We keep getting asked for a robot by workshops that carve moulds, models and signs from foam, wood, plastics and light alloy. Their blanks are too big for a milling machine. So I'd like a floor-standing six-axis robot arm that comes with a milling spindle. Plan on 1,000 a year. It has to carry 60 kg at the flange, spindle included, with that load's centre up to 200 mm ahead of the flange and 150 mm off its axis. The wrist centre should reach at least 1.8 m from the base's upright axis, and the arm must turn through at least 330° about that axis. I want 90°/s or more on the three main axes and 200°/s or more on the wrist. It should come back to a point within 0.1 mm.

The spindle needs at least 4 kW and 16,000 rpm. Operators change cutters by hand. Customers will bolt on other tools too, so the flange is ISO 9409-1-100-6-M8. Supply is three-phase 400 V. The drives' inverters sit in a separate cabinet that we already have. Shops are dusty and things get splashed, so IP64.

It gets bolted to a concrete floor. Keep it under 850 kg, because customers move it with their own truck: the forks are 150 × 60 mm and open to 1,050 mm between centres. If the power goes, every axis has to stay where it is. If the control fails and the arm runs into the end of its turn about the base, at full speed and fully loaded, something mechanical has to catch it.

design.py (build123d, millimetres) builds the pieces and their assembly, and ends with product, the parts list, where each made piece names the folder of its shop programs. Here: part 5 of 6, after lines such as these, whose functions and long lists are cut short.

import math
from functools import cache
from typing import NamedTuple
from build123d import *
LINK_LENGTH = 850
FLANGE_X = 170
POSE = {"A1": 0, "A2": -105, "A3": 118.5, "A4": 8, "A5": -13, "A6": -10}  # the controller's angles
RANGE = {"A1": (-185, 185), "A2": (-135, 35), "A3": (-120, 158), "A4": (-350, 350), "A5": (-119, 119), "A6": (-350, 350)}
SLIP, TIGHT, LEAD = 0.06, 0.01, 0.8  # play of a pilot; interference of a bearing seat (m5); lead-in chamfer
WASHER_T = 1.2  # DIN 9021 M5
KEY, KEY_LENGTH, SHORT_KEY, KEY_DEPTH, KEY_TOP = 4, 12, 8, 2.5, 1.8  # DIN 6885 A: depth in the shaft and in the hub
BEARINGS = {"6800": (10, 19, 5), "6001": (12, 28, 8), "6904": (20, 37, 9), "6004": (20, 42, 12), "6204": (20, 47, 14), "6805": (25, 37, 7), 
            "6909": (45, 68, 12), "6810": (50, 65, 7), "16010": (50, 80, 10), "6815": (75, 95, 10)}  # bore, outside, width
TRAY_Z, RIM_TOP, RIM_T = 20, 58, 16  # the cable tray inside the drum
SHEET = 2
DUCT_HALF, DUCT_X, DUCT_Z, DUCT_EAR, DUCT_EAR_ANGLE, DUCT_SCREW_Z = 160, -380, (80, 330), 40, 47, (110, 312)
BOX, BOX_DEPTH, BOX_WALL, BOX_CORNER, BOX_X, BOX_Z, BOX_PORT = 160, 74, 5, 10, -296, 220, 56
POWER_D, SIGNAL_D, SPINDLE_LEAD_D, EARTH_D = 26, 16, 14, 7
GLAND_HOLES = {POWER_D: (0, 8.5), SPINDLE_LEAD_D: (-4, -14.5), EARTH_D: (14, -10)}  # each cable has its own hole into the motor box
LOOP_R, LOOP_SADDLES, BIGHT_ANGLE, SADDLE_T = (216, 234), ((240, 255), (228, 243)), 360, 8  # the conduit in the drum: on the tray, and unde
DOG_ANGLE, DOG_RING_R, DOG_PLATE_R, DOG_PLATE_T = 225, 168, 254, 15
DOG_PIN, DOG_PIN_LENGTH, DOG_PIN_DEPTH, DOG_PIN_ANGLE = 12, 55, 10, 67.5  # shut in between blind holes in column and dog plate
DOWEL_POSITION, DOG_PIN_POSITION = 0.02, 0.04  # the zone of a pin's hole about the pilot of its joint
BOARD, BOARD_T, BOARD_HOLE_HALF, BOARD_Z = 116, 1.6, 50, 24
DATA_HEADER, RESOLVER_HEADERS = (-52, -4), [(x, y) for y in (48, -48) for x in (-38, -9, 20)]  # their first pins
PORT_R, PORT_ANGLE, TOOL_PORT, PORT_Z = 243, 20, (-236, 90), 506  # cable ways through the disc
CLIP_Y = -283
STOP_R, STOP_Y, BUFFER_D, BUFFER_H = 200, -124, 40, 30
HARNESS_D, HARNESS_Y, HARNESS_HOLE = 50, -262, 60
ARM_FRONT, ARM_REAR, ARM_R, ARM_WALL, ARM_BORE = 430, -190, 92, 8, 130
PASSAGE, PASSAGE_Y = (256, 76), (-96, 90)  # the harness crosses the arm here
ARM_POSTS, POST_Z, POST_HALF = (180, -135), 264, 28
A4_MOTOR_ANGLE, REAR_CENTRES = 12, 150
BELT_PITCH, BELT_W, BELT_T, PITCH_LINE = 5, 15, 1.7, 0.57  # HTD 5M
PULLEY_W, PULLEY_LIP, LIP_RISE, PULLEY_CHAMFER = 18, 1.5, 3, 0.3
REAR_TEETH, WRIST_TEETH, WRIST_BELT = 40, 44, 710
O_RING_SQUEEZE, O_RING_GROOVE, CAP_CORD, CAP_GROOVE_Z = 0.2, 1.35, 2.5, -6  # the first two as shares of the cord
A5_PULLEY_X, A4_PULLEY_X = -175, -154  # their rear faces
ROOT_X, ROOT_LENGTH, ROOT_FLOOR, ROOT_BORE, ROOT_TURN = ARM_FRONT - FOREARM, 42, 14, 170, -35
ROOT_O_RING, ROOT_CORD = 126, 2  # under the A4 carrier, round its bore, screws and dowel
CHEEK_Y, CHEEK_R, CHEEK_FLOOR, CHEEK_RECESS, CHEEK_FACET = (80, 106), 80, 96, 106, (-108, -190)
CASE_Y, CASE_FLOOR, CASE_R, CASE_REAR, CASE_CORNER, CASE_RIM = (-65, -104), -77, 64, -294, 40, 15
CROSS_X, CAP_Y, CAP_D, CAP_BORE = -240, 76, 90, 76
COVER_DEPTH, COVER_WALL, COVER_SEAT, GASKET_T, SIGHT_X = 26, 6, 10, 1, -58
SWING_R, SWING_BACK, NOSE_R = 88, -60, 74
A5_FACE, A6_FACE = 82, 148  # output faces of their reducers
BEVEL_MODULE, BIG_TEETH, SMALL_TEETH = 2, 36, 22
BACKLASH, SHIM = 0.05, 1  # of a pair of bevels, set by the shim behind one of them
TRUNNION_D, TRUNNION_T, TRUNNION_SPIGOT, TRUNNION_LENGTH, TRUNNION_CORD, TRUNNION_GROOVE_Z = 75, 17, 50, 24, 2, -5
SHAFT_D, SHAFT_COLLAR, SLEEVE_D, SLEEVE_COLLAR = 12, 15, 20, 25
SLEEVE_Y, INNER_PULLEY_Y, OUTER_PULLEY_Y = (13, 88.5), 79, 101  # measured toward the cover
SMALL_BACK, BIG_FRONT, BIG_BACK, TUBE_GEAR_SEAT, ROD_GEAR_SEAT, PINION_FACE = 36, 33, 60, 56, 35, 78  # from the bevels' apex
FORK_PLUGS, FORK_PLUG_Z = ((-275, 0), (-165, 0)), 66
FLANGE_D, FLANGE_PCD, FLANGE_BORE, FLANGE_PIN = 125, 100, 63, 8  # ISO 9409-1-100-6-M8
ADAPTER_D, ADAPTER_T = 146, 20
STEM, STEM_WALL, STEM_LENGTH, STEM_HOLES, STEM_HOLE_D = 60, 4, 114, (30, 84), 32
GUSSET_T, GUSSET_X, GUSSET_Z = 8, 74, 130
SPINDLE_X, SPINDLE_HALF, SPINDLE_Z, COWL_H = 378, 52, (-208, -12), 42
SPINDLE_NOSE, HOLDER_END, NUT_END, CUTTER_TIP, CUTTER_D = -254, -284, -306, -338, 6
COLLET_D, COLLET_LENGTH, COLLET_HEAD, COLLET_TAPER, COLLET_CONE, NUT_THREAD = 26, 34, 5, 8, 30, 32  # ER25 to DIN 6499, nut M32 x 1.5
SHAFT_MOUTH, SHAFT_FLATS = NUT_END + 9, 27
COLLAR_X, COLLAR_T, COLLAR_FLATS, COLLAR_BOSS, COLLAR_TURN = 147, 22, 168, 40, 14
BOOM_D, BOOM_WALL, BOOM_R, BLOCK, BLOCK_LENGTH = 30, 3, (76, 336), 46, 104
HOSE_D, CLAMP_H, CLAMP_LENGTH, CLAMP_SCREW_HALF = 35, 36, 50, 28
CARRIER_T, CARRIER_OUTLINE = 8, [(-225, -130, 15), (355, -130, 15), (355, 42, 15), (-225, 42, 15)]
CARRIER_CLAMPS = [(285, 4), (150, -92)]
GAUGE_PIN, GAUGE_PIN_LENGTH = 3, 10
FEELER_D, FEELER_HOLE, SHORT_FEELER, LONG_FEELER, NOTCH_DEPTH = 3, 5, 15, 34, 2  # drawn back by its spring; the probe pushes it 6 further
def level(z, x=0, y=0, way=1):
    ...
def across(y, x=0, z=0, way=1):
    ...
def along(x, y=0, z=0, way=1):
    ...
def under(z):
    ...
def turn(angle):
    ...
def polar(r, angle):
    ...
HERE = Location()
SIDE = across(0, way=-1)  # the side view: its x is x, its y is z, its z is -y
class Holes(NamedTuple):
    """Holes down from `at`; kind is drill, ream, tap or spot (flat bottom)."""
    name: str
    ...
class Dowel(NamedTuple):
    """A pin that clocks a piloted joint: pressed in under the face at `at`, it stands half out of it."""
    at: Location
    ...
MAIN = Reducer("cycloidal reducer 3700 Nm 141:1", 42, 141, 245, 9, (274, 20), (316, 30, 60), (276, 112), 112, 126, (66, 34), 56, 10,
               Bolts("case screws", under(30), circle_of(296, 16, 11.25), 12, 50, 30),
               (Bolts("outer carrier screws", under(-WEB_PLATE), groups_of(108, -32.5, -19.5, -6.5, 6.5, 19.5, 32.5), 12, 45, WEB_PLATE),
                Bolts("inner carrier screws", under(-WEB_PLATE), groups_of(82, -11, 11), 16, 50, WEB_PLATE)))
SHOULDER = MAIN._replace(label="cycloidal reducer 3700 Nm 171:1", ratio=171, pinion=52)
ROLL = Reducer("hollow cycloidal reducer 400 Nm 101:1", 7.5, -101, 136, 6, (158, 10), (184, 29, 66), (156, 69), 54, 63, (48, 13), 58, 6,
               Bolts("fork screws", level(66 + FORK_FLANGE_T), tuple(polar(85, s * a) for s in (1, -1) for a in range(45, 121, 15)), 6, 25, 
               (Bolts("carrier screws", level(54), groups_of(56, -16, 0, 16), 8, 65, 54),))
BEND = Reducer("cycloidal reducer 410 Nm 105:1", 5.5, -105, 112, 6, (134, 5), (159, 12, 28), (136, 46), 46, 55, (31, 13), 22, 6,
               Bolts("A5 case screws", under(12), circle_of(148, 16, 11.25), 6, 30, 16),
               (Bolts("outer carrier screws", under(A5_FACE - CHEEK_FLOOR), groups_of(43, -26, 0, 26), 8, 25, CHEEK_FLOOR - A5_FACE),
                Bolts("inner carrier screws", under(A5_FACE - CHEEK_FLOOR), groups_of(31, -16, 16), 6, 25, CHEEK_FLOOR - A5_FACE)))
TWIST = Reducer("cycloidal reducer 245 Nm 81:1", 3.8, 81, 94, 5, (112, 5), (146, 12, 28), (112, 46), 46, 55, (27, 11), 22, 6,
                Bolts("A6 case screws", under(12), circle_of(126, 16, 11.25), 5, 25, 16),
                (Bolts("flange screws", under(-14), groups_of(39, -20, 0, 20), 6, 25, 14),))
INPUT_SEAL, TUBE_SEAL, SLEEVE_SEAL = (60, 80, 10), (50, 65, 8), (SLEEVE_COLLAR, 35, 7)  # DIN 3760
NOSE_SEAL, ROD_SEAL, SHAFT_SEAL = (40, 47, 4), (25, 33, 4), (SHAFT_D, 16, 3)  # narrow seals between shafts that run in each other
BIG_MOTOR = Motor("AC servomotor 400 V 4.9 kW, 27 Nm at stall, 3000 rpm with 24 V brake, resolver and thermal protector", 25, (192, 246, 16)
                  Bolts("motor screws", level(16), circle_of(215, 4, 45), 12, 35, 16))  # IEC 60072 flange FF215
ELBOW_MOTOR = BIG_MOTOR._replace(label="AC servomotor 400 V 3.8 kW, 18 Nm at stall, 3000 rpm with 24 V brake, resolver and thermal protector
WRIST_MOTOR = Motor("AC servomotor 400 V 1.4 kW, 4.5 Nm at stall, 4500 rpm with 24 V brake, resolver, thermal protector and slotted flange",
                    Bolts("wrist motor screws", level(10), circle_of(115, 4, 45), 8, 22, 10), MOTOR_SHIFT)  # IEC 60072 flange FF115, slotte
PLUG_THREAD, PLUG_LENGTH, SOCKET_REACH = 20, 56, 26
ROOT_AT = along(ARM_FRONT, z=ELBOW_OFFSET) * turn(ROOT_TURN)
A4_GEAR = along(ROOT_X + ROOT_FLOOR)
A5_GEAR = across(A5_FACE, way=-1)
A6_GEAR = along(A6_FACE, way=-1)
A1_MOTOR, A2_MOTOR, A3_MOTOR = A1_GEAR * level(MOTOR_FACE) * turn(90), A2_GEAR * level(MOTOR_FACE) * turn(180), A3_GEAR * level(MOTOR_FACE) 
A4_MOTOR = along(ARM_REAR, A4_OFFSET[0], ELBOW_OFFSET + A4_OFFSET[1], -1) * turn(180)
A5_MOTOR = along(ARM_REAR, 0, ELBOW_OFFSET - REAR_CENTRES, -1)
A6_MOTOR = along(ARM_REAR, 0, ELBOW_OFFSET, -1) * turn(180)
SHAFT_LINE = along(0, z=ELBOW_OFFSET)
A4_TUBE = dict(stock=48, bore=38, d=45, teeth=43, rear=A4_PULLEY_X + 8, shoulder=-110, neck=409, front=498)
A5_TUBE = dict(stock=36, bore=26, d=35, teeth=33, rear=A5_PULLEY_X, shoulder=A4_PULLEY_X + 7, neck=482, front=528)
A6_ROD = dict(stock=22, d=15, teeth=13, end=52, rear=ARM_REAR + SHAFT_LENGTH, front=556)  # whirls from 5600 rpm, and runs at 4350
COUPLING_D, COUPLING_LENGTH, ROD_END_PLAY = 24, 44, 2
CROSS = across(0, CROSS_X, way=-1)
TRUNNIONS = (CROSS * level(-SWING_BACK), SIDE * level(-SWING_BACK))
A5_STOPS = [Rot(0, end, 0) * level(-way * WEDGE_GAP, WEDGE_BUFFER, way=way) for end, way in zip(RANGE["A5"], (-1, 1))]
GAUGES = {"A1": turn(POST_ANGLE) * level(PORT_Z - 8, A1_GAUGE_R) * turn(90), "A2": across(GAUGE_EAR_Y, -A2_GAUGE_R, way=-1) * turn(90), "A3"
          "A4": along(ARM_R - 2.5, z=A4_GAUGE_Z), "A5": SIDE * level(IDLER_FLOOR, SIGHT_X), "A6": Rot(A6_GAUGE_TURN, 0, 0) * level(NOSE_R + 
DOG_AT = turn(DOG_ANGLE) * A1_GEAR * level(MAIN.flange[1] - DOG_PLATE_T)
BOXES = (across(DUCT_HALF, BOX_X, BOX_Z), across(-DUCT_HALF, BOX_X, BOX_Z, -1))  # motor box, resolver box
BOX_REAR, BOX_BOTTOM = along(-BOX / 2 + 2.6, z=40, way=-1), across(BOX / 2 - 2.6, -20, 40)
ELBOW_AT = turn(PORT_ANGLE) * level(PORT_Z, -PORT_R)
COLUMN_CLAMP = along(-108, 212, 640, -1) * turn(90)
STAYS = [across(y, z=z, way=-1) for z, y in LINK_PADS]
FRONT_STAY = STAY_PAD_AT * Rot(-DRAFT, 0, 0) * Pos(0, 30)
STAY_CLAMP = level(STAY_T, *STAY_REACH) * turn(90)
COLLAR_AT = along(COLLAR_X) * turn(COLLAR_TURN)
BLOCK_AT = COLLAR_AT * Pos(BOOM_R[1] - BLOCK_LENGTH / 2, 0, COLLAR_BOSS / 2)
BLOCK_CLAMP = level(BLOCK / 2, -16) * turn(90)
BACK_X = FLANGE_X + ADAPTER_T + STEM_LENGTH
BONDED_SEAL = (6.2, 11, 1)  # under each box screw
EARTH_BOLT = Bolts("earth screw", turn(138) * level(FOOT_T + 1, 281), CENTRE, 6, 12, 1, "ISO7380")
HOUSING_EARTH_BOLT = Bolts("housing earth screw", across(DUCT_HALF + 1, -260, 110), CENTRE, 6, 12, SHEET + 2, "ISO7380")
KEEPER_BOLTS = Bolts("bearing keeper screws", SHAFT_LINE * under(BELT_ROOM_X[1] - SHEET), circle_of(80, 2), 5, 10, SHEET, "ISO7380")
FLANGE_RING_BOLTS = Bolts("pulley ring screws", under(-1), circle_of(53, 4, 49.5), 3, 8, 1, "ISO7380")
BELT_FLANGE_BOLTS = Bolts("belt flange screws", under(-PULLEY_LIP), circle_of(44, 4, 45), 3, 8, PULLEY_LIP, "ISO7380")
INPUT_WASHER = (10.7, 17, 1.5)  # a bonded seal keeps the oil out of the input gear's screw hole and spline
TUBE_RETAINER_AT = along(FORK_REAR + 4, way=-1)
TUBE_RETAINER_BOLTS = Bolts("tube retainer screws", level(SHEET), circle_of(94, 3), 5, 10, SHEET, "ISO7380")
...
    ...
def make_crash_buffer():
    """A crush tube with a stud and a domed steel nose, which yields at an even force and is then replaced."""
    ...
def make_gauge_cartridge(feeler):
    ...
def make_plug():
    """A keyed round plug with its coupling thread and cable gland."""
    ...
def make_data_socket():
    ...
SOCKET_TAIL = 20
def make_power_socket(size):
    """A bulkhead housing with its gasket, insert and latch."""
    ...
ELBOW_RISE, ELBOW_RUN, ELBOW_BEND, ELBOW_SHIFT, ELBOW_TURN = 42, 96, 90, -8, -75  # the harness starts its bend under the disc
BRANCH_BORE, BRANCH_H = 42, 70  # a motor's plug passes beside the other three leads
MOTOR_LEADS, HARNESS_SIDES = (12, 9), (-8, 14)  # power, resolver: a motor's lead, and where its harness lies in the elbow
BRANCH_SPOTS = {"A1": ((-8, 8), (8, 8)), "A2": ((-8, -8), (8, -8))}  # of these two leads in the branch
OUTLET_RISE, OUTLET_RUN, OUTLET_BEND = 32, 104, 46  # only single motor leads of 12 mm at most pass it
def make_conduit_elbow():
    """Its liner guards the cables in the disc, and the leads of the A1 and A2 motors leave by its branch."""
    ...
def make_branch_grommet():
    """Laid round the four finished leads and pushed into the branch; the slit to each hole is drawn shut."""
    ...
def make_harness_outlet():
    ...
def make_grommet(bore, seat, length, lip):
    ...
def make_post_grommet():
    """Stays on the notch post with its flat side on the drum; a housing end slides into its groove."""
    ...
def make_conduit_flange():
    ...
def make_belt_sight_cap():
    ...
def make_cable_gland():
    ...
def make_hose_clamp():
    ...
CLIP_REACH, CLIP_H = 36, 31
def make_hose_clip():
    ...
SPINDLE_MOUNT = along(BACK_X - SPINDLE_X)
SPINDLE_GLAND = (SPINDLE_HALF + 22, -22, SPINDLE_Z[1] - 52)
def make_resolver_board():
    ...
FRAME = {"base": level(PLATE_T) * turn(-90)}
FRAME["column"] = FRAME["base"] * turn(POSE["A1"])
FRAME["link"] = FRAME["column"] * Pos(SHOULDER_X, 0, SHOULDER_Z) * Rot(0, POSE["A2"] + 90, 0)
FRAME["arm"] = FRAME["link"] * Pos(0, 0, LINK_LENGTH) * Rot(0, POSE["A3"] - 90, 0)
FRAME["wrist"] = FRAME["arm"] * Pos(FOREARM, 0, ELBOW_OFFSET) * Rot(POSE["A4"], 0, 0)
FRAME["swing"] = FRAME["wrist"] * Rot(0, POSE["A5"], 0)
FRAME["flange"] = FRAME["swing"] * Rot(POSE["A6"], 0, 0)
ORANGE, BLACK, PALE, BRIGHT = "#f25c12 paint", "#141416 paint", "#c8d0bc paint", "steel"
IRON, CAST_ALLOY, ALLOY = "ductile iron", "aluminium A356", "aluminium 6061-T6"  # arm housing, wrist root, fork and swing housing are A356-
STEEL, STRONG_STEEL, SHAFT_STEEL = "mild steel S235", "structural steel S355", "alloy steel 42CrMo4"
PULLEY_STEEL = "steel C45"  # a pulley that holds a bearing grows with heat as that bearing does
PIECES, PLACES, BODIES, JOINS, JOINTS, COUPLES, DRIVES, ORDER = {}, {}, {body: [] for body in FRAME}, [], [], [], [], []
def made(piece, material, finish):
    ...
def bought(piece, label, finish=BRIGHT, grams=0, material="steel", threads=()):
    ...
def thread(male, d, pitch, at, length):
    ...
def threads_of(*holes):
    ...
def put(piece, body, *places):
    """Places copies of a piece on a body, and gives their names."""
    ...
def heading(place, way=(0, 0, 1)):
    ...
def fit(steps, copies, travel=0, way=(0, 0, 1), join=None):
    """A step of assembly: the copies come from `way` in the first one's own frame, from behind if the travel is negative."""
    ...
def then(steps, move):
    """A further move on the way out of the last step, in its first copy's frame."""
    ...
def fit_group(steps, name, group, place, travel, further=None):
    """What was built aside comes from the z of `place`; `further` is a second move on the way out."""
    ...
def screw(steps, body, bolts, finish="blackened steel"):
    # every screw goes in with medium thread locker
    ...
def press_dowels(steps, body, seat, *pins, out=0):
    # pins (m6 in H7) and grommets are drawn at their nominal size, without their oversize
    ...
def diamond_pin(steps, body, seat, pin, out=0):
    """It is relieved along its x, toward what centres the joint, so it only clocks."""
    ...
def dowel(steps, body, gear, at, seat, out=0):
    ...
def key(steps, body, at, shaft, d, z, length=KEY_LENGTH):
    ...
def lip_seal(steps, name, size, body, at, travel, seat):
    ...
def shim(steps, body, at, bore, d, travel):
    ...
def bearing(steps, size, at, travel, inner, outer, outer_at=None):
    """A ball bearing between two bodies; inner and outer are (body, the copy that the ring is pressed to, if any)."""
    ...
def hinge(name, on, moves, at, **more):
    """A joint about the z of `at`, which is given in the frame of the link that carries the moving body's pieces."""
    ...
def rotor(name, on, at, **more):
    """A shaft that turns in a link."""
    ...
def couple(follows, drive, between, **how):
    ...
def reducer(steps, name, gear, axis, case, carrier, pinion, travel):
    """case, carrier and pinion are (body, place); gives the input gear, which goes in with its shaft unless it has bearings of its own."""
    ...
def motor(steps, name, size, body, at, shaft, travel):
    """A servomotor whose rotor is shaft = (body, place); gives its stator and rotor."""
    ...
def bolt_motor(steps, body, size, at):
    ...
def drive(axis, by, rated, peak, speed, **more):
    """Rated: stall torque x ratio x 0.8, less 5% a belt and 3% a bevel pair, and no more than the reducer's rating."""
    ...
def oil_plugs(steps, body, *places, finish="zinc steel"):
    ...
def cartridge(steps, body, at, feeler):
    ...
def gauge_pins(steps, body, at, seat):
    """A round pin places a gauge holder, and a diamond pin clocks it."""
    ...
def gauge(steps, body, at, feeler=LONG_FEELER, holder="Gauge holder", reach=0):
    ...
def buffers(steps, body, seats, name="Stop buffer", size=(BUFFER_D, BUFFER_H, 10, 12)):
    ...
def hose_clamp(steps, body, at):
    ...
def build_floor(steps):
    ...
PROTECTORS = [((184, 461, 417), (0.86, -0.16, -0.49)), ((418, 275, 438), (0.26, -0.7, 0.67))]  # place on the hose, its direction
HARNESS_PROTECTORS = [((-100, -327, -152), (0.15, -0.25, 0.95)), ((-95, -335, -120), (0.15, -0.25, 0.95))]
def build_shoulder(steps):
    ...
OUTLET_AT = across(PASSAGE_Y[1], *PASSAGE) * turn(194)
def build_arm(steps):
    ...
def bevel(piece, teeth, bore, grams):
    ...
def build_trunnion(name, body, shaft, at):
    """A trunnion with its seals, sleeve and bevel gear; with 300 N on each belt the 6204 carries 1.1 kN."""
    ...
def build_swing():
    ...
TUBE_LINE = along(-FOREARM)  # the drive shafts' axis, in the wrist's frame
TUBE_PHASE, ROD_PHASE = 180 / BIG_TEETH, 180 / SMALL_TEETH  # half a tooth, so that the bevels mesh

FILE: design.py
def build_wrist():
    steps, inputs, rod, cross, apex = [], [], [], [], along(CROSS_X, way=-1)
    tube_body, rod_body = rotor("A5 tube", "wrist", TUBE_LINE), rotor("A6 rotor", "wrist", TUBE_LINE)
    a5_cross, a6_cross, a6_idler = rotor("A5 cross shaft", "wrist", across(0, CROSS_X)), rotor("A6 cross sleeve", "wrist", across(0, CROSS_X)), rotor("A6 idler", "swing", across(0))
    tube_gear = fit(inputs, put(bevel("Tube bevel gear", BIG_TEETH, "blind splined bore 35, plain seats for bearing and seal", 420), tube_body, apex * turn(TUBE_PHASE)))
    lip_seal(inputs, "Rod seal", ROD_SEAL, tube_body, apex * under(ROD_SEAL_Z), 20, tube_gear)
    rod_gear = fit(rod, put(bevel("Rod bevel gear", SMALL_TEETH, "splined bore 15", 120), rod_body, apex * turn(ROD_PHASE)))
    bearing(rod, "6805", apex * level(ROD_GEAR_SEAT), 20, (rod_body, rod_gear[0]), (tube_body, tube_gear[0]))  # its two fits in steel take 15 of its 23 to 41 um
    fit_group(inputs, "rod bevel", rod, FRAME["wrist"] * apex, -25)
    bearing(inputs, "16010", apex * level(TUBE_GEAR_SEAT), 25, (tube_body, tube_gear[0]), ("wrist", "Wrist fork-1"))
    fork = fit(steps, put(made("Wrist fork", CAST_ALLOY, ORANGE), "wrist", HERE))
    fit_group(steps, "input bevels", inputs, FRAME["wrist"] * apex, 70)  # the wrist's gears run in oil
    fit(steps, put(made("Tube bearing retainer", STEEL, BRIGHT), "wrist", TUBE_RETAINER_AT), 10)
    screw(steps, "wrist", TUBE_RETAINER_BOLTS.on(TUBE_RETAINER_AT), "zinc steel")

    swing, pinion_gear, a5_sun = build_swing()
    fit_group(steps, "swing housing", swing, FRAME["wrist"] * SIDE, 3.5, (200, 0, 0))
    dowel(steps, "wrist", BEND, A5_GEAR, fork, -25)
    for bolts in BEND.carrier_bolts:  # flange sealant lies round the oil way in the carrier's face
        screw(steps, "wrist", bolts.on(A5_GEAR), ORANGE)
    oil_plugs(steps, "wrist", across(CHEEK_FLOOR), finish=ORANGE)
    keyed = []
    a5_shaft = fit(keyed, put(made("A5 input shaft", SHAFT_STEEL, BRIGHT), "A5 input", SIDE))
    key(keyed, "A5 input", SIDE, a5_shaft, *BEND_SEATS[0])
    fit(keyed, a5_sun, -45, join=(a5_shaft, "press"))
    bearing(keyed, "6800", SIDE * level(PILOT_END), -10, ("A5 input", a5_shaft[0]), ("wrist", None))
    fit_group(steps, "A5 input shaft", keyed, FRAME["wrist"] * SIDE, 180)
    cartridge(steps, "wrist", GAUGES["A5"], SHORT_FEELER)

    wheels, gears = {"inner": [], "outer": []}, []
    for name, body, shaft, at in (("rear trunnion", "wrist", a6_cross, TRUNNIONS[0]), ("A5 trunnion", "swing", a6_idler, TRUNNIONS[1])):
        group, sleeve, gear = build_trunnion(name, body, shaft, at)
        if body == "swing":  # the support bearing is pressed on at the bench and floats in the fork; the A5 reducer's bearings locate the joint
            bearing(group, "6815", across(CASE_FLOOR), -60, (body, "Trunnion-2"), ("wrist", None))
        fit_group(steps, name, group, FRAME["wrist"] * SIDE, 110)
        screw(steps, body, TRUNNION_BOLTS.on(at))
        key(steps, shaft, at * level(SWING_BACK), sleeve, *SLEEVE_SEATS[1])
        then(steps, (20, 0, 0))
        wheels["inner"].append(fit(steps, put(made("Inner pulley", PULLEY_STEEL, "blackened steel"), shaft, at * under(SWING_BACK + INNER_PULLEY_Y + PULLEY_W)), -40, join=(sleeve, "press")))
        gears.append(gear)

    cross_shaft = fit(cross, put(made("Cross shaft", SHAFT_STEEL, BRIGHT), a5_cross, CROSS))
    key(cross, a5_cross, CROSS, cross_shaft, *CROSS_SEATS[0])
    cross_gear = fit(cross, put(bevel("Cross bevel gear", BIG_TEETH, "bore 12 with keyway", 290), a5_cross, across(0, CROSS_X)), 40, join=(cross_shaft, "press"))
    shim(cross, a5_cross, across(BIG_BACK - SHIM, CROSS_X), SHAFT_D, 18, 12)
    bearing(cross, "6001", across(BIG_BACK, CROSS_X), 12, (a5_cross, cross_shaft[0]), ("wrist", "Bearing cap-1"))
    cap = []
    fit(cap, put(made("Bearing cap", ALLOY, "polished aluminium"), "wrist", across(CAP_Y, CROSS_X)))
    fit(cap, put(bought("Cap O-ring", f"O-ring 72x{CAP_CORD} FKM", "black rubber", 2, "rubber FKM"), "wrist", across(CAP_Y + CAP_GROOVE_Z, CROSS_X)), -14)
    fit_group(cross, "bearing cap", cap, FRAME["wrist"] * across(0), 12)
    fit_group(steps, "cross shaft", cross, FRAME["wrist"] * across(0), 200)
    screw(steps, "wrist", CAP_BOLTS.on(across(CAP_Y, CROSS_X)), "zinc steel")

    belt = bought("Wrist belt", f"toothed belt HTD {WRIST_BELT}-5M-15", "black rubber", 40, "rubber CR")
    edge = PULLEY_LIP + 0.75
    a6_belt = put(belt, "wrist", CROSS * level(INNER_PULLEY_Y + edge))
    a5_belt = put(belt, "wrist", SIDE * level(OUTER_PULLEY_Y + edge) * turn(180))
    fit(steps, a6_belt, 45)
    for body, shaft, at, sleeve_body, wheel in ((a5_cross, cross_shaft, CROSS, a6_cross, wheels["inner"][0]), ("A5 input", a5_shaft, SIDE, a6_idler, wheels["inner"][1])):
        bearing(steps, "6001", at * level(INNER_PULLEY_Y + PULLEY_W - 8), 35, (body, shaft[0]), (sleeve_body, wheel[0]))
        face = at * under(INNER_PULLEY_Y + PULLEY_W)
        fit(steps, put(made("Belt flange", STEEL, "zinc steel"), sleeve_body, face * under(0)), 25)
        screw(steps, sleeve_body, BELT_FLANGE_BOLTS.on(face), "zinc steel")
        key(steps, body, at, shaft, SHAFT_D, PULLEY_KEY)
        wheels["outer"].append(fit(steps, put(made("Outer pulley", ALLOY, "aluminium"), body, at * under(OUTER_PULLEY_Y + PULLEY_W)), -25, join=(shaft, "press")))
    for (axis, (at, shoulder, bolt)), loop, shaft, wheel in zip(IDLERS.items(), (a6_belt, a5_belt), (a6_idler, "A5 input"), (wheels["inner"][1], wheels["outer"][1])):
        tensioner, roller = [], rotor(f"{axis} belt roller", "wrist", at)
        if loop is a5_belt:
            fit(steps, loop, 25)
        post = fit(tensioner, put(made(f"{axis} belt eccentric", SHAFT_STEEL, BRIGHT), "wrist", at))
        for k in range(2):
            bearing(tensioner, "6904", at * level(shoulder + k * BEARINGS["6904"][2]), 20, ("wrist", post[0]), (roller, None))
        couple(roller, shaft, (BODIES[roller], wheel), belt=loop[0], crossed=True)  # on the belt's back it turns the other way
        fit_group(steps, f"{axis} belt tensioner", tensioner, FRAME["wrist"] * at, 45)  # goes in turned to its slack side
        screw(steps, "wrist", bolt.on(at))
    for body, at in ((a5_cross, CROSS), ("A5 input", SIDE)):
        fit(steps, put(made("Pulley disc", STEEL, "zinc steel"), body, at * level(OUTER_PULLEY_Y + PULLEY_W)), 10)
        screw(steps, body, END_BOLT.on(at), "zinc steel")
    fit(steps, put(made("Cover gasket", "rubber NBR", "black rubber"), "wrist", COVER_AT * level(-GASKET_T)), 30)
    fit(steps, put(made("Belt cover", CAST_ALLOY, ORANGE), "wrist", COVER_AT), 30)
    screw(steps, "wrist", COVER_BOLTS.on(COVER_AT), "zinc steel")
    fit(steps, put(bought("Sight plug", "aluminium screw plug M24x1", "polished aluminium", 12, "aluminium", [thread(True, 24, 1, HERE, 4)]), "wrist", COVER_AT * level(COVER_DEPTH - 1, SIGHT_X)), 6)
    oil_plugs(steps, "wrist", *[level(FORK_PLUG_Z, *spot) for spot in FORK_PLUGS], finish=ORANGE)

    couple(a5_cross, "A5 input", wheels["outer"], belt=a5_belt[0])
    couple(tube_body, a5_cross, (tube_gear, cross_gear), ratio=1)
    couple(a6_idler, "A6 input", (gears[1], pinion_gear), ratio=1)
    couple(a6_cross, a6_idler, wheels["inner"], belt=a6_belt[0])
    couple(rod_body, a6_cross, (rod_gear, gears[0]), ratio=-1)
    first = steps[:1]
    buffers(first, "wrist", A5_STOPS, "Wrist buffer", (20, 6, 6, 8))
    return first + steps[1:]


def build_drive_tubes():
    """Both tubes get their bearings and pulleys under the press, and go into the arm as one."""
    steps, inner, line, face = [], [], TUBE_LINE * turn(-TUBE_PHASE), TUBE_LINE * level(A4_PULLEY_X)
    tube = fit(steps, put(made("A4 drive tube", SHAFT_STEEL, BRIGHT), "A4 tube", TUBE_LINE))
    seat = level(A4_TUBE["shoulder"] - BEARINGS["6909"][2])
    bearing(steps, "6909", TUBE_LINE * seat, -40, ("A4 tube", tube[0]), ("arm", "Arm housing-1"), SHAFT_LINE * seat)
    fit(steps, put(made("Bearing retainer", STEEL, BRIGHT), "arm", KEEPER_BOLTS.at * level(-SHEET)), 30)
    key(steps, "A4 tube", TUBE_LINE, tube, A4_TUBE["d"], A4_KEY)
    wheels = {"A4": fit(steps, put(made("A4 pulley", PULLEY_STEEL, "blackened steel"), "A4 tube", face), -30, join=(tube, "press"))}
    tube = fit(inner, put(made("A5 drive tube", SHAFT_STEEL, BRIGHT), "A5 tube", line))
    bearing(inner, "6807", line * level(A4_PULLEY_X), -30, ("A5 tube", tube[0]), ("A4 tube", wheels["A4"][0]))
    fit_group(steps, "A5 drive shaft", inner, FRAME["arm"] * SHAFT_LINE, -700)
    fit(steps, put(made("Pulley ring", STEEL, "zinc steel"), "A4 tube", face * level(-FLANGE_RING_BOLTS.grip)), -30)
    screw(steps, "A4 tube", FLANGE_RING_BOLTS.on(face), "zinc steel")
    key(steps, "A5 tube", line, tube, A5_TUBE["d"], A5_KEY)
    wheels["A5"] = fit(steps, put(made("A5 pulley", ALLOY, "aluminium"), "A5 tube", line * level(A5_PULLEY_X)), -30, join=(tube, "press"))
    return steps, wheels


def build_forearm(steps):
    """The wrist root and the A4 reducer get their pins and seals under the bench press, so that no bearing takes its force."""
    bench, unit, face = [], [], ROOT_AT * level(ROOT_FLOOR)
    root = fit(bench, put(made("Wrist root", CAST_ALLOY, ORANGE), "arm", ROOT_AT))
    lip_seal(bench, "Tube seal", TUBE_SEAL, "arm", face * level(-TUBE_SEAL[2]), 40, root)
    dowel(bench, "arm", ROLL, face, root)
    gauge_pins(bench, "arm", ROOT_AT * GAUGES["A4"], root)
    fit_group(steps, "wrist root", bench, FRAME["arm"] * ROOT_AT, 20)
    screw(steps, "arm", ROOT_BOLTS.on(ROOT_AT))
    fit(steps, put(bought("Root O-ring", f"O-ring {ROOT_O_RING}x{ROOT_CORD} FKM", "black rubber", 2.3, "rubber FKM"), "arm", ROOT_AT * level(ROOT_GROOVE[2] + ROOT_CORD / 2)), 40)
    sun = reducer(unit, "A4 reducer", ROLL, "A4", ("wrist", A4_GEAR), ("arm", face), (rotor("A4 tube", "wrist", TUBE_LINE), A4_GEAR), 0)
    press_dowels(unit, "wrist", ["A4 reducer case-1"], FORK_DOWEL.on(A4_GEAR))  # the case's flange lies on the anvil
    lip_seal(unit, "Nose seal", NOSE_SEAL, "A4 tube", A4_GEAR * level(ROLL.spur - NOSE_SEAL[2]), 12, sun)
    fit_group(steps, "A4 reducer", unit, FRAME["wrist"] * A4_GEAR, 45)
    screw(steps, "arm", ROLL.carrier_bolts[0].on(face))
    gauge(steps, "arm", ROOT_AT * GAUGES["A4"], SHORT_FEELER)
    fit_group(steps, "wrist", build_wrist(), FRAME["wrist"] * along(0), 30)
    for side in (1, -1):  # these are laid in from above and below the fork
        screw(steps, "wrist", ROLL.case_bolts.on(A4_GEAR)._replace(points=[p for p in ROLL.case_bolts.points if side * p[1] > 0]), ORANGE)
        then(steps, (0, side * 60, 0))

    tubes, wheels = build_drive_tubes()
    fit_group(steps, "drive tubes", tubes, FRAME["arm"] * SHAFT_LINE, -740)
    screw(steps, "arm", KEEPER_BOLTS, "zinc steel")
    belt = bought("Rear belt", f"toothed belt HTD {REAR_TEETH * BELT_PITCH + 2 * REAR_CENTRES}-5M-15", "black rubber", 28, "rubber CR")
    for axis, pulley_x, at, toward, rating in (("A4", A4_PULLEY_X, A4_MOTOR, A4_MOTOR_ANGLE, (340, 900, 260)), ("A5", A5_PULLEY_X, A5_MOTOR, -90, (330, 870, 245))):
        unit, body = [], rotor(f"{axis} rotor", "arm", at * under(0))
        loop = put(belt, "arm", SHAFT_LINE * level(pulley_x + 0.75) * turn(toward))
        steps.append({"put": loop, "in_place": "threaded"})  # laid in and gauged through the A6 motor's opening
        by = motor(unit, "Wrist motor", WRIST_MOTOR, "arm", at, (body, at), 0)
        if axis == "A4":
            fit(unit, put(bought("Pulley spacer", "steel spacer sleeve {}x{}x{}".format(*PULLEY_SPACER)), body, at * under(SHAFT_SHOULDER)), 60)
        driver = fit(unit, put(made("Motor pulley", SHAFT_STEEL, "blackened steel"), body, at * level(ARM_REAR - pulley_x - PULLEY_W + PULLEY_LIP)), -60, join=(by[1:], "press"))
        fit_group(steps, f"{axis} motor", unit, FRAME["arm"] * at, 70)
        couple(body, f"{axis} tube", (driver, wheels[axis]), belt=loop[0])
        bolt_motor(steps, "arm", WRIST_MOTOR, at)
        drive(axis, by, *rating, **({"with": "A4"} if axis == "A5" else {}))  # the A5 motor also makes one turn for each of A4; its couple follows A5 alone
    shaft, line = [], TUBE_LINE * turn(-ROD_PHASE)
    by = motor(shaft, "Wrist motor", WRIST_MOTOR, "arm", A6_MOTOR, ("A6 rotor", line * under(ARM_REAR)), 0)
    coupling = fit(shaft, put(made("Spline coupling", SHAFT_STEEL, BRIGHT), "A6 rotor", line * level(A6_ROD["rear"] - COUPLING_LENGTH / 2)), 30, join=(by[1:], "press"))  # splined hubs go on warm
    fit(shaft, put(made("A6 drive rod", SHAFT_STEEL, BRIGHT), "A6 rotor", line), 30, join=(coupling, "press"))
    fit_group(steps, "A6 motor", shaft, FRAME["arm"] * SHAFT_LINE, -760)
    bolt_motor(steps, "arm", WRIST_MOTOR, A6_MOTOR)
    drive("A6", by, 245, 610, 322, **{"with": "A4"})  # the A6 motor also makes one turn for each of A4 and of A5; its couple follows A6 alone
    fit(steps, put(made("Carrier plate", STEEL, BLACK), "arm", level(POST_Z)), 20)
    screw(steps, "arm", CARRIER_BOLTS)
    for x, y in CARRIER_CLAMPS:
        hose_clamp(steps, "arm", level(POST_Z + CARRIER_T, x, y))


SPINDLE_AT = Pos(SPINDLE_X, 0, 0)


def build_tool(steps):
    bench, holder, bracket = [], [], []
    flange = fit(bench, put(made("Tool flange", SHAFT_STEEL, "blackened steel"), "flange", along(A6_FACE)))
    dowel(bench, "flange", TWIST, A6_GEAR, flange)
    fit_group(steps, "tool flange", bench, FRAME["flange"] * along(0), 20)
    screw(steps, "flange", FLANGE_BOLTS.on(along(A6_FACE)))
    fit(holder, put(made("Flange collar", ALLOY, BLACK), "flange", COLLAR_AT), join=(flange, "clamp"))
    fit(holder, put(made("Hose boom", STEEL, BLACK), "flange", COLLAR_AT * along(0, z=COLLAR_BOSS / 2)), 40)
    screw(holder, "flange", BOOM_SCREWS.on(COLLAR_AT))
    fit(holder, put(made("Boom block", ALLOY, BLACK), "flange", BLOCK_AT), BLOCK_LENGTH + 5, (1, 0, 0))
    screw(holder, "flange", BLOCK_BOLTS.on(BLOCK_AT))
    hose_clamp(holder, "flange", BLOCK_AT * BLOCK_CLAMP)
    fit_group(steps, "hose holder", holder, FRAME["flange"] * along(0), 50)
    screw(steps, "flange", COLLAR_BOLT.on(COLLAR_AT))
    disc = fit(bracket, put(made("Adapter disc", ALLOY, PALE), "flange", along(FLANGE_X)))
    stem = fit(bracket, put(made("Bracket stem", ALLOY, PALE), "flange", along(FLANGE_X + ADAPTER_T)), 20, join=(disc, "weld"))  # TIG fillet welds
    back = fit(bracket, put(made("Bracket plate", ALLOY, PALE), "flange", along(BACK_X)), 20, join=(stem, "weld"))
    gusset = fit(bracket, put(made("Bracket gusset", ALLOY, PALE), "flange", across(GUSSET_T / 2, BACK_X, -STEM / 2, -1)), 60, join=(back, "weld"))
    JOINS.append([gusset[0], stem[0], "weld"])
    diamond_pin(bracket, "flange", disc, Dowel(along(FLANGE_X, z=FLANGE_PCD / 2, way=-1) * turn(90), FLANGE_PIN, 16))  # comes off with the bracket, so the flange is clear for other tools
    fit_group(steps, "spindle bracket", bracket, FRAME["flange"] * along(0), 30)
    screw(steps, "flange", ADAPTER_BOLTS.on(along(FLANGE_X)))

    label, body = "air-cooled milling spindle motor 380 V 4.5 kW 18000 rpm in an IP64 housing with thermal protector, ER25 collet and nut for changing tools by hand", rotor("spindle", "flange", SPINDLE_AT)
    part = lambda what, grams, finish, material="steel", holes=(): bought(f"Spindle {what}", label, finish, grams, material, threads_of(*holes))
    nut_thread = lambda male: [thread(male, NUT_THREAD, 1.5, level(HOLDER_END), HOLDER_END - SHAFT_MOUTH)]
    stator = put(part("stator", 3200, "copper"), "flange", SPINDLE_AT * level(SPINDLE_Z[0] + 26))
    turning = (("Spindle shaft", BRIGHT, 2480, nut_thread(True)), ("Collet", BRIGHT, 85, ()), ("Collet nut", "blackened steel", 110, nut_thread(False)))
    shaft, collet, nut = [put(bought(name, label, finish, grams, "steel", threads), body, SPINDLE_AT) for name, finish, grams, threads in turning]
    fit(steps, [*put(part("body", 3400, PALE, "aluminium", [SPINDLE_BOLTS.on(SPINDLE_MOUNT).tapped()]), "flange", SPINDLE_AT), *stator, *shaft, *collet, *nut,
                *put(part("nose", 1000, "blackened steel"), "flange", SPINDLE_AT), *put(part("cowl", 300, "#26262a plastic", "ABS"), "flange", SPINDLE_AT * level(SPINDLE_Z[1])),
                *put(part("front bearing", 110, BRIGHT), "flange", *[SPINDLE_AT * level(SPINDLE_NOSE + z) for z in (12, 30)]),
                *put(part("rear bearing", 300, BRIGHT), "flange", SPINDLE_AT * level(SPINDLE_Z[1] - 20)),
                *put(part("terminal box", 250, "#55585c plastic", "PA6"), "flange", SPINDLE_AT), *put(part("gland", 20, "#d8d4c4 plastic", "PA6"), "flange", SPINDLE_AT * Pos(SPINDLE_GLAND))], 30, (1, 0, 0))
    screw(steps, "flange", SPINDLE_BOLTS.on(along(BACK_X)))
    fit(steps, put(bought("Cutter", f"HSS taper engraving cutter with {CUTTER_D} mm shank", BRIGHT, 10), body, SPINDLE_AT), -40, join=(collet, "clamp"))  # the nut closes the collet on it
    DRIVES.append({"joint": body, "by": stator + shaft, "rated": 2.4, "peak": 3.6, "speed": 108000})


# ================================================================ cables: runs of points, each run in one link's frame
def cable(d, finish, *runs):
    """A point may carry its own direction; otherwise the cable points from the point before to the next."""
    stops = [(body, FRAME[body] * Pos(point[:3]), point[3:]) for body, *points in runs for point in points]
    through = []
    for k, (body, place, way) in enumerate(stops):
        near = [(b[1].position - a[1].position).normalized() for a, b in zip(stops[max(k - 1, 0):k + 1], stops[max(k, 1):k + 2])]
        through.append([body, [round(v, 1) for v in place.position], heading(place, Vector(way).normalized()) if way else [round(v, 3) for v in sum(near, Vector()).normalized()]])
    return {"d": d, "finish": finish, "through": through}


def at_mouth(place, z=0, way=1):
    """A point on the z of `place`, with that direction."""
    return (*(place * level(z)).position, *heading(place, (0, 0, way)))


def into_plug(size, at, which):
    return at_mouth(at * motor_sockets(size)[which], PLUG_LENGTH, -1)


def through_clamp(at, way=1):
    return [at_mouth(at * along(0, z=CLAMP_H), way * z, way) for z in (-CLAMP_LENGTH / 2, CLAMP_LENGTH / 2)]


def drum_loop(out=0, up=0):
    """Along the tray, up a round bight and back under the column: the bight rolls half as far as A1 turns. A cable lies `out` and `up` from the conduit's middle."""
    (r0, r1), lift = LOOP_R, SADDLE_T + HARNESS_D / 2
    z0, z1 = TRAY_Z + lift + up, DOG_AT.position.Z + DOG_PLATE_T + lift - up
    low, high = ([(*polar(r + out, a), z, *polar(way, a + 90), 0) for a in (held[0] - 3, held[1], 290, 325, BIGHT_ANGLE)][::way] for r, z, held, way in zip(LOOP_R, (z0, z1), LOOP_SADDLES, (1, -1)))
    bight = []
    for angle in (-45, 0, 45):
        ahead, rise = polar((z1 - z0) / 2, angle)
        r = r1 + (r1 - r0) * min(2 * rise / (z1 - z0), 0)  # its upper half passes outside the drag ring's tooth
        bight.append((*polar(r + out, BIGHT_ANGLE + math.degrees(ahead / r)), (z0 + z1) / 2 + rise))
    return ("base", *low, *bight[:2]), ("column", bight[2], *high)


def through_gland(d):
    """Out of the motor box, in which a cable's jacket ends."""
    return [at_mouth(BOXES[0] * Pos(*GLAND_HOLES[d]), z, -1) for z in (BOX_WALL + 6, -6)]


def through_elbow(side):
    centre = ELBOW_AT * turn(ELBOW_TURN) * Pos(ELBOW_SHIFT + ELBOW_BEND, side, ELBOW_RISE - ELBOW_BEND)
    return [at_mouth(centre * Rot(0, a, 0) * Pos(-ELBOW_BEND, 0)) for a in (0, 45, 90)]


LEAD_WAYS = {  # of the power and the resolver lead, from the elbow's branch to the motor
    "A1": ([(-225, -40, 677), (-212, 94, 732), (-152, 133, 697)], [(-205, -46, 685), (-207, 56, 785), (-160, 124, 774)]),
    "A2": ([(-176, -123, 648), (-60, -119, 648), (80, -95, 678), (112, 0, 700), (112, 100, 715), (165, 190, 735), (204, 225, 840), (223, 225, 911)],
           [(-165, -105, 655), (-60, -113, 668), (80, -95, 696), (112, 0, 716), (112, 100, 731), (165, 232, 749), (205, 295, 840), (225, 302, 912)]),
}

def lay_cables():
    hose, power, signal, earth = "black corrugated plastic", "black rubber", "#2a2a2a rubber", "#b8c020 plastic"
    top = POST_Z + CARRIER_T
    front, back = (level(top, *spot) for spot in CARRIER_CLAMPS)
    conduit = through_elbow(0)[-1]
    # both ends of its loop are clamped to the column, which carries it round outside the base's boxes
    dress_pack = [("column", *through_clamp(COLUMN_CLAMP, -1), (-146, 248, 752), (-150, 310, 774), (-152, 378, 748), (-148, 425, 650), (-57, 455, 561), (57, 469, 483), sum(PROTECTORS[0], ()), (262, 435, 368), (335, 387, 359),
                   (387, 330, 386), sum(PROTECTORS[1], ()), (436, 184, 526), (441, 86, 574), *through_clamp(FRONT_STAY * STAY_CLAMP, -1), (452, -134, 552), (468, -272, 553), (468, -375, 624)),
                  ("link", (70, -400, -70), *through_clamp(STAYS[0] * STAY_CLAMP), *through_clamp(STAYS[1] * STAY_CLAMP), (40, -400, 780)),
                  ("arm", (420, -330, 150), (440, -150, 255), (320, -100, 310), *through_clamp(back, -1), (20, -125, 306), (-70, -70, 300), (10, 5, 304), *through_clamp(front), (440, 5, 294), (566, -15, 266), (680, -110, 245)),
                  ("wrist", (-40, -150, 95)), ("flange", (50, -60, 112), (85, 22, 145), (112, 86, 188), (152, 160, 202), (203, 230, 160), *through_clamp(BLOCK_AT * BLOCK_CLAMP, -1))]
    sleeve = [(262, 232, -14), (305, 190, -50), (350, 148, -67), (400, 112, -74), (450, 68, -65, 0.5, -0.84, 0.2)]  # on the spindle's lead, beyond the hose
    spindle_lead = [("base", *through_gland(SPINDLE_LEAD_D), (-245, 62, 225), (-198, 10, 150), (-192, -70, 85)),
                    *drum_loop(-9, -10), ("column", (*polar(218, 200), 374), (*polar(232, 174), 385), (*TOOL_PORT, 455, 0, 0, 1), (*TOOL_PORT, PORT_Z + 8, 0, 0, 1)),
                    *dress_pack, ("flange", *sleeve, (460, 14, -44), *[at_mouth(SPINDLE_AT * Pos(SPINDLE_GLAND), z, -1) for z in (3, -22)])]
    cables = [
        cable(HARNESS_D, hose, *drum_loop()),
        cable(POWER_D, power, ("base", *through_gland(POWER_D), (-252, 50, 200), (-220, -40, 140)), *drum_loop(9), ("column", *through_elbow(HARNESS_SIDES[0]))),
        cable(SIGNAL_D, signal, ("base", at_mouth(BOXES[1], BOX_WALL + 4, -1), (BOX_X, 20 - DUCT_HALF, BOX_Z, 0, 1, 0), (-310, -50, 215), (-262, 8, 190), (-200, -25, 140)), *drum_loop(-12, 6),
              ("column", *through_elbow(HARNESS_SIDES[1]))),
        cable(EARTH_D, earth, ("base", at_mouth(BOXES[0] * BOX_REAR * Pos(-48, 0), -SOCKET_TAIL, -1), *through_gland(EARTH_D), (BOX_X + 30, DUCT_HALF - 36, 180),
                               (*(HOUSING_EARTH_BOLT.at * Pos(0, -10, -7)).position, 0, 0, -1))),
        *[cable(6, power, ("base", at_mouth(BOXES[0] * socket * Pos(x, 0), -SOCKET_TAIL, -1), through_gland(d)[0]))  # the cores, bundled by module
          for socket, d, modules in ((BOX_REAR, POWER_D, (-30, -10, 10, 30)), (BOX_BOTTOM, SPINDLE_LEAD_D, (-10, 10))) for x in modules],
        cable(EARTH_D, earth, ("base", (*(HOUSING_EARTH_BOLT.at * Pos(10, 0, 3)).position, 1, 0, 0), (-210, 190, 105), (*(EARTH_BOLT.at * Pos(0, -10)).position, 0, 0, -1))),
        cable(HARNESS_D, hose, ("column", conduit, (*polar(243, 245), 543), (0, CLIP_Y + CLIP_REACH, PORT_Z + CLIP_H, 1, 0, 0), (150, -258, 532), (258, -285, 568)),
              ("link", *[sum(spot, ()) for spot in HARNESS_PROTECTORS], (-30, -300, 10), (0, HARNESS_Y, 112, 0, 0, 1), (0, HARNESS_Y, LINK_LENGTH - 112, 0, 0, 1), (30, -300, 850), (150, -335, 900), (250, -275, 830)),
              ("arm", (PASSAGE[0], PASSAGE_Y[0] - 14, PASSAGE[1], 0, 1, 0), at_mouth(OUTLET_AT, -2))),
        cable(HOSE_D, hose, *dress_pack),
        cable(19, "orange rubber", ("flange", through_clamp(BLOCK_AT * BLOCK_CLAMP, -1)[1], *sleeve)),
        cable(SPINDLE_LEAD_D, "orange rubber", *spindle_lead)]
    in_box, plugged = lambda *point: tuple((BOXES[1] * Pos(point)).position), BOARD_Z + BOARD_T + 3
    x, y = DATA_HEADER
    cables.append(cable(6, signal, ("base", at_mouth(BOXES[1] * BOX_REAR, -14, -1), at_mouth(BOXES[1] * Pos(x + 6, y), plugged, -1))))
    for x, y in RESOLVER_HEADERS:  # round the board's edge to the harness
        x += 9
        cables.append(cable(4, signal, ("base", at_mouth(BOXES[1] * Pos(x, y), plugged), in_box(x, 1.2 * y, plugged + 16), in_box(x, 1.36 * y, BOARD_Z), in_box(0.7 * x, 0.9 * y, 16), at_mouth(BOXES[1], BOX_WALL + 4, -1))))
    for body, d, rings in (("column", HOSE_D, PROTECTORS), ("link", HARNESS_D, HARNESS_PROTECTORS)):  # wear rings on the hoses
        cables += [cable(d + 26, "black plastic", (body, *[(*(Vector(at) + Vector(way).normalized() * half), *way) for half in (-14, 14)])) for at, way in rings]
    for which, (d, finish) in enumerate(zip(MOTOR_LEADS, (power, signal))):
        s = 14 * which
        for axis, at in (("A1", A1_MOTOR), ("A2", A2_MOTOR)):
            branch = [at_mouth(ELBOW_AT * Pos(*BRANCH_SPOTS[axis][which]), z) for z in (ELBOW_RISE, BRANCH_H + 3)]
            cables.append(cable(d, finish, ("column", through_elbow(HARNESS_SIDES[which])[0], *branch, *LEAD_WAYS[axis][which], into_plug(BIG_MOTOR, at, which))))
        for k, (size, at, way) in enumerate(((ELBOW_MOTOR, A3_MOTOR, [(-165, 140, -10), (-185, 160 + 4 * s, -75)]),
                                             (WRIST_MOTOR, A5_MOTOR, [(-190, 125, 0), (-270 - 3 * s, 135, -60)]),
                                             (WRIST_MOTOR, A4_MOTOR, [(-200, 92, 72), (-230 - s, 0, 70), (-250 - 2 * s, -95, 110), (-262 - 3 * s, -80, 250), (-285 - 3 * s, 0, 266)]),
                                             (WRIST_MOTOR, A6_MOTOR, [(-200, 80, 62), (-262 - s, 0, 70), (-285 - 3 * s, -105, 110), (-290 - 3 * s, -130, 190)]))):
            y, r = PASSAGE_Y[1] + 50 - 12 * k, 114 + s
            side, radius = 6 - 12 * which, OUTLET_BEND + 15 - 10 * k
            centre = OUTLET_AT * Pos(OUTLET_BEND, side, OUTLET_RISE - OUTLET_BEND)
            start = [*[at_mouth(centre * Rot(0, a, 0) * Pos(-radius, 0)) for a in (0, 45, 90)], at_mouth(centre * along(OUTLET_RUN - OUTLET_BEND - 10, z=radius))]
            cables.append(cable(d if k == 0 else d - 2, finish, ("arm", *start, *[(polar(r, a)[0], y, polar(r, a)[1]) for a in (85, 115)], (-115, y, 68 + s), *way, into_plug(size, at, which))))
    return cables


MILLING_PATH = [
    (-1, 1, 6, -12, -7, 14, 4, 0.6),
    (18, 2, 12, 36, -33, -48, 8, 0.8), (-2, -12, 28, -10, -38, 12, 12, 0.7), (-21, 3, 11, -54, -35, 70, 16, 0.7),
    (0, 0, 0, 0, 0, 0, 20, 0.6),
    (-35, 86, -54, -29, -34, 25, 20, 1.5),
    (0, 0, 0, 0, 0, 0, 20, 1.5),
]


def assemble():
    for axis, on, moves, at in (("A1", "base", "column", HERE), ("A2", "column", "link", across(0)), ("A3", "link", "arm", across(0)),
                                ("A4", "arm", "wrist", along(0)), ("A5", "wrist", "swing", across(0)), ("A6", "swing", "flange", along(0))):
        # the ranges are the controller's; in work the spindle's hose allows A4 and A6 less
        hinge(axis, on, moves, at, range=[end - POSE[axis] for end in RANGE[axis]])
    anchored = build_floor(ORDER)
    for stage in (build_shoulder, build_arm, build_forearm, build_tool):
        stage(ORDER)
    return anchored


def pin_positions(cuts, face, pilot, way, zone=DOWEL_POSITION):
    """The reamed holes among the cuts are placed from a seating face and from the pilot, which lies toward `way` of it."""
    datums = [tuple((face * Pos(x, 0, z)).position) for x, z in ((pilot / 2 + 2, 0), (pilot / 2, 2 * way))]
    pins = [cut for cut in cuts if isinstance(cut, Holes) and cut.kind == "ream" and ("dowel" in cut.name or cut.name == "dog pins") and cut.d > GAUGE_PIN]
    return {"datums": datums, "features": [{"at": tuple((holes.at * Pos(*spot, -holes.depth / 2)).position), "position": zone} for holes in pins for spot in holes.points]}


def copies(piece, shape):
    return [place * shape for place in PLACES[piece]]


if __name__ == "__main__":
    anchored = assemble()
    assembly = Compound(children=[
        *copies("Floor plate", make_floor_plate()),  # Floor plate
        *copies("Rotating column", make_rotating_column()),  # Rotating column
        *copies("Skirt bracket", make_skirt_bracket()),  # Skirt bracket
        *copies("Column skirt", make_column_skirt()),  # Column skirt
        *copies("Skirt cover", make_skirt_cover()),  # Skirt cover
        *copies("Skirt strap", make_skirt_strap()),  # Skirt strap
        *copies("Stand tube", make_stand_tube()),  # Stand tube
        *copies("Stand plate", make_stand_plate()),  # Stand plate
        *copies("Drag ring", make_drag_ring()),  # Drag ring
        *copies("Dog plate", make_dog_plate()),  # Dog plate
        *copies("Stop dog", make_stop_dog()),  # Stop dog
        *copies("Notch post", make_notch_post()),  # Notch post
        *copies("Notch pin", make_notch_pin()),  # Notch pin
        *copies("Connection housing", make_connection_housing()),  # Connection housing
        *copies("Housing end", make_housing_end()),  # Housing end
        *copies("Motor box", make_motor_box()),  # Motor box
        *copies("Lid gasket", make_lid_gasket()),  # Lid gasket
        *copies("Box lid", make_box_lid()),  # Box lid
        *copies("Resolver box", make_resolver_box()),  # Resolver box
        *copies("Resolver board", make_resolver_board()),  # Resolver board
        *copies("Cable drum", make_cable_drum()),  # Cable drum
        *copies("Base frame", make_base_frame()),  # Base frame
        *copies("Gauge holder", make_gauge_holder()),  # Gauge holder
        *copies("Pocket flange", make_pocket_flange()),  # Pocket flange
        *copies("Pocket web", make_pocket_web()),  # Pocket web
        *copies("Fork pocket", make_fork_pocket()),  # Fork pocket
        *copies("Link arm", make_link_arm()),  # Link arm
        *copies("Hose stay", make_hose_stay()),  # Hose stay
        *copies("Arm housing", make_arm_housing()),  # Arm housing
        *copies("Wrist root", make_wrist_root()),  # Wrist root
        *copies("Wrist fork", make_wrist_fork()),  # Wrist fork
        *copies("Tube bearing retainer", make_tube_bearing_retainer()),  # Tube bearing retainer
        *copies("A6 pinion shaft", make_a6_pinion_shaft()),  # A6 pinion shaft
        *copies("Swing housing", make_swing_housing()),  # Swing housing
        *copies("Bearing retainer", make_bearing_retainer()),  # Bearing retainer
        *copies("Pinion housing", make_pinion_housing()),  # Pinion housing
        *copies("A6 gauge holder", make_a6_gauge_holder()),  # A6 gauge holder
        *copies("Belt flange", make_belt_flange()),  # Belt flange
        *copies("A5 input shaft", make_a5_input_shaft()),  # A5 input shaft
        *copies("Trunnion", make_trunnion()),  # Trunnion
        *copies("Bevel sleeve", make_bevel_sleeve()),  # Bevel sleeve
        *copies("Inner pulley", make_inner_pulley()),  # Inner pulley
        *copies("Cross shaft", make_cross_shaft()),  # Cross shaft
        *copies("Bearing cap", make_bearing_cap()),  # Bearing cap
        *copies("Outer pulley", make_outer_pulley()),  # Outer pulley
        *copies("A6 belt eccentric", make_a6_belt_eccentric()),  # A6 belt eccentric
        *copies("A5 belt eccentric", make_a5_belt_eccentric()),  # A5 belt eccentric
        *copies("Pulley disc", make_pulley_disc()),  # Pulley disc
        *copies("Cover gasket", make_cover_gasket()),  # Cover gasket
        *copies("Belt cover", make_belt_cover()),  # Belt cover
        *copies("A4 drive tube", make_a4_drive_tube()),  # A4 drive tube
        *copies("A4 pulley", make_a4_pulley()),  # A4 pulley
        *copies("Motor pulley", make_motor_pulley()),  # Motor pulley
        *copies("A5 drive tube", make_a5_drive_tube()),  # A5 drive tube
        *copies("Pulley ring", make_pulley_ring()),  # Pulley ring
        *copies("A5 pulley", make_a5_pulley()),  # A5 pulley
        *copies("A6 drive rod", make_a6_drive_rod()),  # A6 drive rod
        *copies("Spline coupling", make_spline_coupling()),  # Spline coupling
        *copies("Carrier plate", make_carrier_plate()),  # Carrier plate
        *copies("Tool flange", make_tool_flange()),  # Tool flange
        *copies("Flange collar", make_flange_collar()),  # Flange collar
        *copies("Hose boom", make_hose_boom()),  # Hose boom
        *copies("Boom block", make_boom_block()),  # Boom block
        *copies("Adapter disc", make_adapter_disc()),  # Adapter disc
        *copies("Bracket stem", make_bracket_stem()),  # Bracket stem
        *copies("Bracket plate", make_bracket_plate()),  # Bracket plate
        *copies("Bracket gusset", make_bracket_gusset()),  # Bracket gusset
        *copies("Input seal", make_lip_seal(*INPUT_SEAL)),  # Input seal
        *copies("Input screw seal", make_washer(*INPUT_WASHER)),  # Input screw seal
        *copies("Oil plug", make_screw_plug(12, 10, 17, 3)),  # Oil plug
        *copies("Main reducer crank", make_reducer_crank(MAIN)),  # Main reducer crank
        *copies("Main reducer input gear", make_input_gear(MAIN)),  # Main reducer input gear
        *copies("Main reducer O-ring", make_spigot_ring(MAIN)),  # Main reducer O-ring
        *copies("Main reducer case", make_reducer_case(MAIN)),  # Main reducer case
        *copies("Main reducer carrier", make_reducer_carrier(MAIN)),  # Main reducer carrier
        *copies("Main reducer discs", make_cycloid_discs(MAIN)),  # Main reducer discs
        *copies("Main reducer main bearing", make_main_bearing(MAIN)),  # Main reducer main bearing
        *copies("Main reducer seal", make_output_seal(MAIN)),  # Main reducer seal
        *copies("Clinch nut", make_clinch_nut()),  # Clinch nut
        *copies("Motor box grommet", make_cable_gland()),  # Motor box grommet
        *copies("Motor socket", make_power_socket("24B")),  # Motor socket
        *copies("Spindle socket", make_power_socket("6B")),  # Spindle socket
        *copies("Bonded seal", make_washer(*BONDED_SEAL)),  # Bonded seal
        *copies("Post grommet", make_post_grommet()),  # Post grommet
        *copies("Resolver box grommet", make_grommet(SIGNAL_D, 50, 8, 3)),  # Resolver box grommet
        *copies("Data socket", make_data_socket()),  # Data socket
        *copies("Earth lug", make_washer(6.4, 16, 1)),  # Earth lug
        *copies("Cable saddle", make_cable_saddle()),  # Cable saddle
        *copies("Main motor frame", make_motor_frame(BIG_MOTOR)),  # Main motor frame
        *copies("Main motor stator", make_motor_stator(BIG_MOTOR)),  # Main motor stator
        *copies("Main motor rotor", make_motor_rotor(BIG_MOTOR)),  # Main motor rotor
        *copies("Main motor brake", make_motor_brake(BIG_MOTOR)),  # Main motor brake
        *copies("Main motor resolver", make_motor_resolver(BIG_MOTOR)),  # Main motor resolver
        *copies("Main motor bearing", make_motor_bearing(BIG_MOTOR)),  # Main motor bearing
        *copies("Power plug", make_plug()),  # Power plug
        *copies("Resolver plug", make_plug()),  # Resolver plug
        *copies("Shoulder reducer crank", make_reducer_crank(SHOULDER)),  # Shoulder reducer crank
        *copies("Shoulder reducer input gear", make_input_gear(SHOULDER)),  # Shoulder reducer input gear
        *copies("Shoulder reducer O-ring", make_spigot_ring(SHOULDER)),  # Shoulder reducer O-ring
        *copies("Shoulder reducer case", make_reducer_case(SHOULDER)),  # Shoulder reducer case
        *copies("Shoulder reducer carrier", make_reducer_carrier(SHOULDER)),  # Shoulder reducer carrier
        *copies("Shoulder reducer discs", make_cycloid_discs(SHOULDER)),  # Shoulder reducer discs
        *copies("Shoulder reducer main bearing", make_main_bearing(SHOULDER)),  # Shoulder reducer main bearing
        *copies("Shoulder reducer seal", make_output_seal(SHOULDER)),  # Shoulder reducer seal
        *copies("Stop buffer", make_buffer(BUFFER_D, BUFFER_H, 10, 12)),  # Stop buffer
        *copies("Crash buffer", make_crash_buffer()),  # Crash buffer
        *copies("Dog pin", make_pin(DOG_PIN, 0, DOG_PIN_LENGTH)),  # Dog pin
        *copies("Gauge cartridge", make_gauge_cartridge(LONG_FEELER)),  # Gauge cartridge
        *copies("Short gauge cartridge", make_gauge_cartridge(SHORT_FEELER)),  # Short gauge cartridge
        *copies("Conduit elbow", make_conduit_elbow()),  # Conduit elbow
        *copies("Branch grommet", make_branch_grommet()),  # Branch grommet
        *copies("Cable grommet", make_grommet(16, 22, 12, 4)),  # Cable grommet
        *copies("Hose clip", make_hose_clip()),  # Hose clip
        *copies("Hose clamp", make_hose_clamp()),  # Hose clamp
        *copies("Rating plate", make_rating_plate()),  # Rating plate
        *copies("Harness grommet", make_grommet(HARNESS_D + 2, HARNESS_HOLE, 18, 12)),  # Harness grommet
        *copies("Elbow motor frame", make_motor_frame(ELBOW_MOTOR)),  # Elbow motor frame
        *copies("Elbow motor stator", make_motor_stator(ELBOW_MOTOR)),  # Elbow motor stator
        *copies("Elbow motor rotor", make_motor_rotor(ELBOW_MOTOR)),  # Elbow motor rotor
        *copies("Elbow motor brake", make_motor_brake(ELBOW_MOTOR)),  # Elbow motor brake
        *copies("Elbow motor resolver", make_motor_resolver(ELBOW_MOTOR)),  # Elbow motor resolver
        *copies("Elbow motor bearing", make_motor_bearing(ELBOW_MOTOR)),  # Elbow motor bearing
        *copies("Harness outlet", make_harness_outlet()),  # Harness outlet
        *copies("Belt sight cap", make_belt_sight_cap()),  # Belt sight cap
        *copies("Conduit flange", make_conduit_flange()),  # Conduit flange
        *copies("Tube seal", make_lip_seal(*TUBE_SEAL)),  # Tube seal
        *copies("Root O-ring", make_root_o_ring()),  # Root O-ring
        *copies("Nose seal", make_lip_seal(*NOSE_SEAL)),  # Nose seal
        *copies("Rod seal", make_lip_seal(*ROD_SEAL)),  # Rod seal
        *copies("Sleeve seal", make_lip_seal(*SLEEVE_SEAL)),  # Sleeve seal
        *copies("Shaft seal", make_lip_seal(*SHAFT_SEAL)),  # Shaft seal
        *copies("Trunnion O-ring", make_o_ring(TRUNNION_SPIGOT, TRUNNION_CORD)),  # Trunnion O-ring
        *copies("A4 reducer input bearing", make_washer(TUBE_SEAL[0] + SLIP, *BEARINGS["6810"][1:])),  # A4 reducer input bearing
        *copies("A4 reducer crank", make_reducer_crank(ROLL)),  # A4 reducer crank
        *copies("A4 reducer input gear", make_input_gear(ROLL)),  # A4 reducer input gear
        *copies("A4 reducer case", make_reducer_case(ROLL)),  # A4 reducer case
        *copies("A4 reducer carrier", make_reducer_carrier(ROLL)),  # A4 reducer carrier
        *copies("A4 reducer discs", make_cycloid_discs(ROLL)),  # A4 reducer discs
        *copies("A4 reducer main bearing", make_main_bearing(ROLL)),  # A4 reducer main bearing
        *copies("A4 reducer seal", make_output_seal(ROLL)),  # A4 reducer seal
        *copies("Tube bevel gear", make_tube_bevel_gear()),  # Tube bevel gear
        *copies("Rod bevel gear", make_rod_bevel_gear()),  # Rod bevel gear
        *copies("Bearing 6805 inner ring", make_inner_ring("6805")),  # Bearing 6805 inner ring
        *copies("Bearing 6805 outer ring", make_outer_ring("6805")),  # Bearing 6805 outer ring
        *copies("Bearing 16010 inner ring", make_inner_ring("16010")),  # Bearing 16010 inner ring
        *copies("Bearing 16010 outer ring", make_outer_ring("16010")),  # Bearing 16010 outer ring
        *copies("Bearing 6004 inner ring", make_inner_ring("6004")),  # Bearing 6004 inner ring
        *copies("Bearing 6004 outer ring", make_outer_ring("6004")),  # Bearing 6004 outer ring
        *copies("Bearing 6204 inner ring", make_inner_ring("6204")),  # Bearing 6204 inner ring
        *copies("Bearing 6204 outer ring", make_outer_ring("6204")),  # Bearing 6204 outer ring
        *copies("Bearing 6800 inner ring", make_inner_ring("6800")),  # Bearing 6800 inner ring
        *copies("Bearing 6800 outer ring", make_outer_ring("6800")),  # Bearing 6800 outer ring
        *copies("Parallel key", make_key(KEY_LENGTH)),  # Parallel key
        *copies("Short key", make_key(SHORT_KEY)),  # Short key
        *copies("Shim 20x28", make_washer(SLEEVE_D + 0.1, 28, SHIM)),  # Shim 20x28
        *copies("Shim 12x18", make_washer(SHAFT_D + 0.1, 18, SHIM)),  # Shim 12x18
        *copies("Pulley spacer", make_washer(*PULLEY_SPACER)),  # Pulley spacer
        *copies("Sleeve bevel gear", make_sleeve_bevel_gear()),  # Sleeve bevel gear
        *copies("A6 reducer crank", make_reducer_crank(TWIST)),  # A6 reducer crank
        *copies("A6 reducer input gear", make_input_gear(TWIST)),  # A6 reducer input gear
        *copies("A6 reducer O-ring", make_spigot_ring(TWIST)),  # A6 reducer O-ring
        *copies("A6 reducer case", make_reducer_case(TWIST)),  # A6 reducer case
        *copies("A6 reducer carrier", make_reducer_carrier(TWIST)),  # A6 reducer carrier
        *copies("A6 reducer discs", make_cycloid_discs(TWIST)),  # A6 reducer discs
        *copies("A6 reducer main bearing", make_main_bearing(TWIST)),  # A6 reducer main bearing
        *copies("A6 reducer seal", make_output_seal(TWIST)),  # A6 reducer seal
        *copies("Bevel washer", make_washer(5.3, 25, WASHER_T)),  # Bevel washer
        *copies("Keeper washer", make_washer(5.3, 15, WASHER_T)),  # Keeper washer
        *copies("A5 reducer crank", make_reducer_crank(BEND)),  # A5 reducer crank
        *copies("A5 reducer input gear", make_input_gear(BEND)),  # A5 reducer input gear
        *copies("A5 reducer O-ring", make_spigot_ring(BEND)),  # A5 reducer O-ring
        *copies("A5 reducer case", make_reducer_case(BEND)),  # A5 reducer case
        *copies("A5 reducer carrier", make_reducer_carrier(BEND)),  # A5 reducer carrier
        *copies("A5 reducer discs", make_cycloid_discs(BEND)),  # A5 reducer discs
        *copies("A5 reducer main bearing", make_main_bearing(BEND)),  # A5 reducer main bearing
        *copies("A5 reducer seal", make_output_seal(BEND)),  # A5 reducer seal
        *copies("Oil plug painted", make_screw_plug(12, 10, 17, 3)),  # Oil plug painted
        *copies("Bearing 6815 inner ring", make_inner_ring("6815")),  # Bearing 6815 inner ring
        *copies("Bearing 6815 outer ring", make_outer_ring("6815")),  # Bearing 6815 outer ring
        *copies("Bearing 6904 inner ring", make_inner_ring("6904")),  # Bearing 6904 inner ring
        *copies("Bearing 6904 outer ring", make_outer_ring("6904")),  # Bearing 6904 outer ring
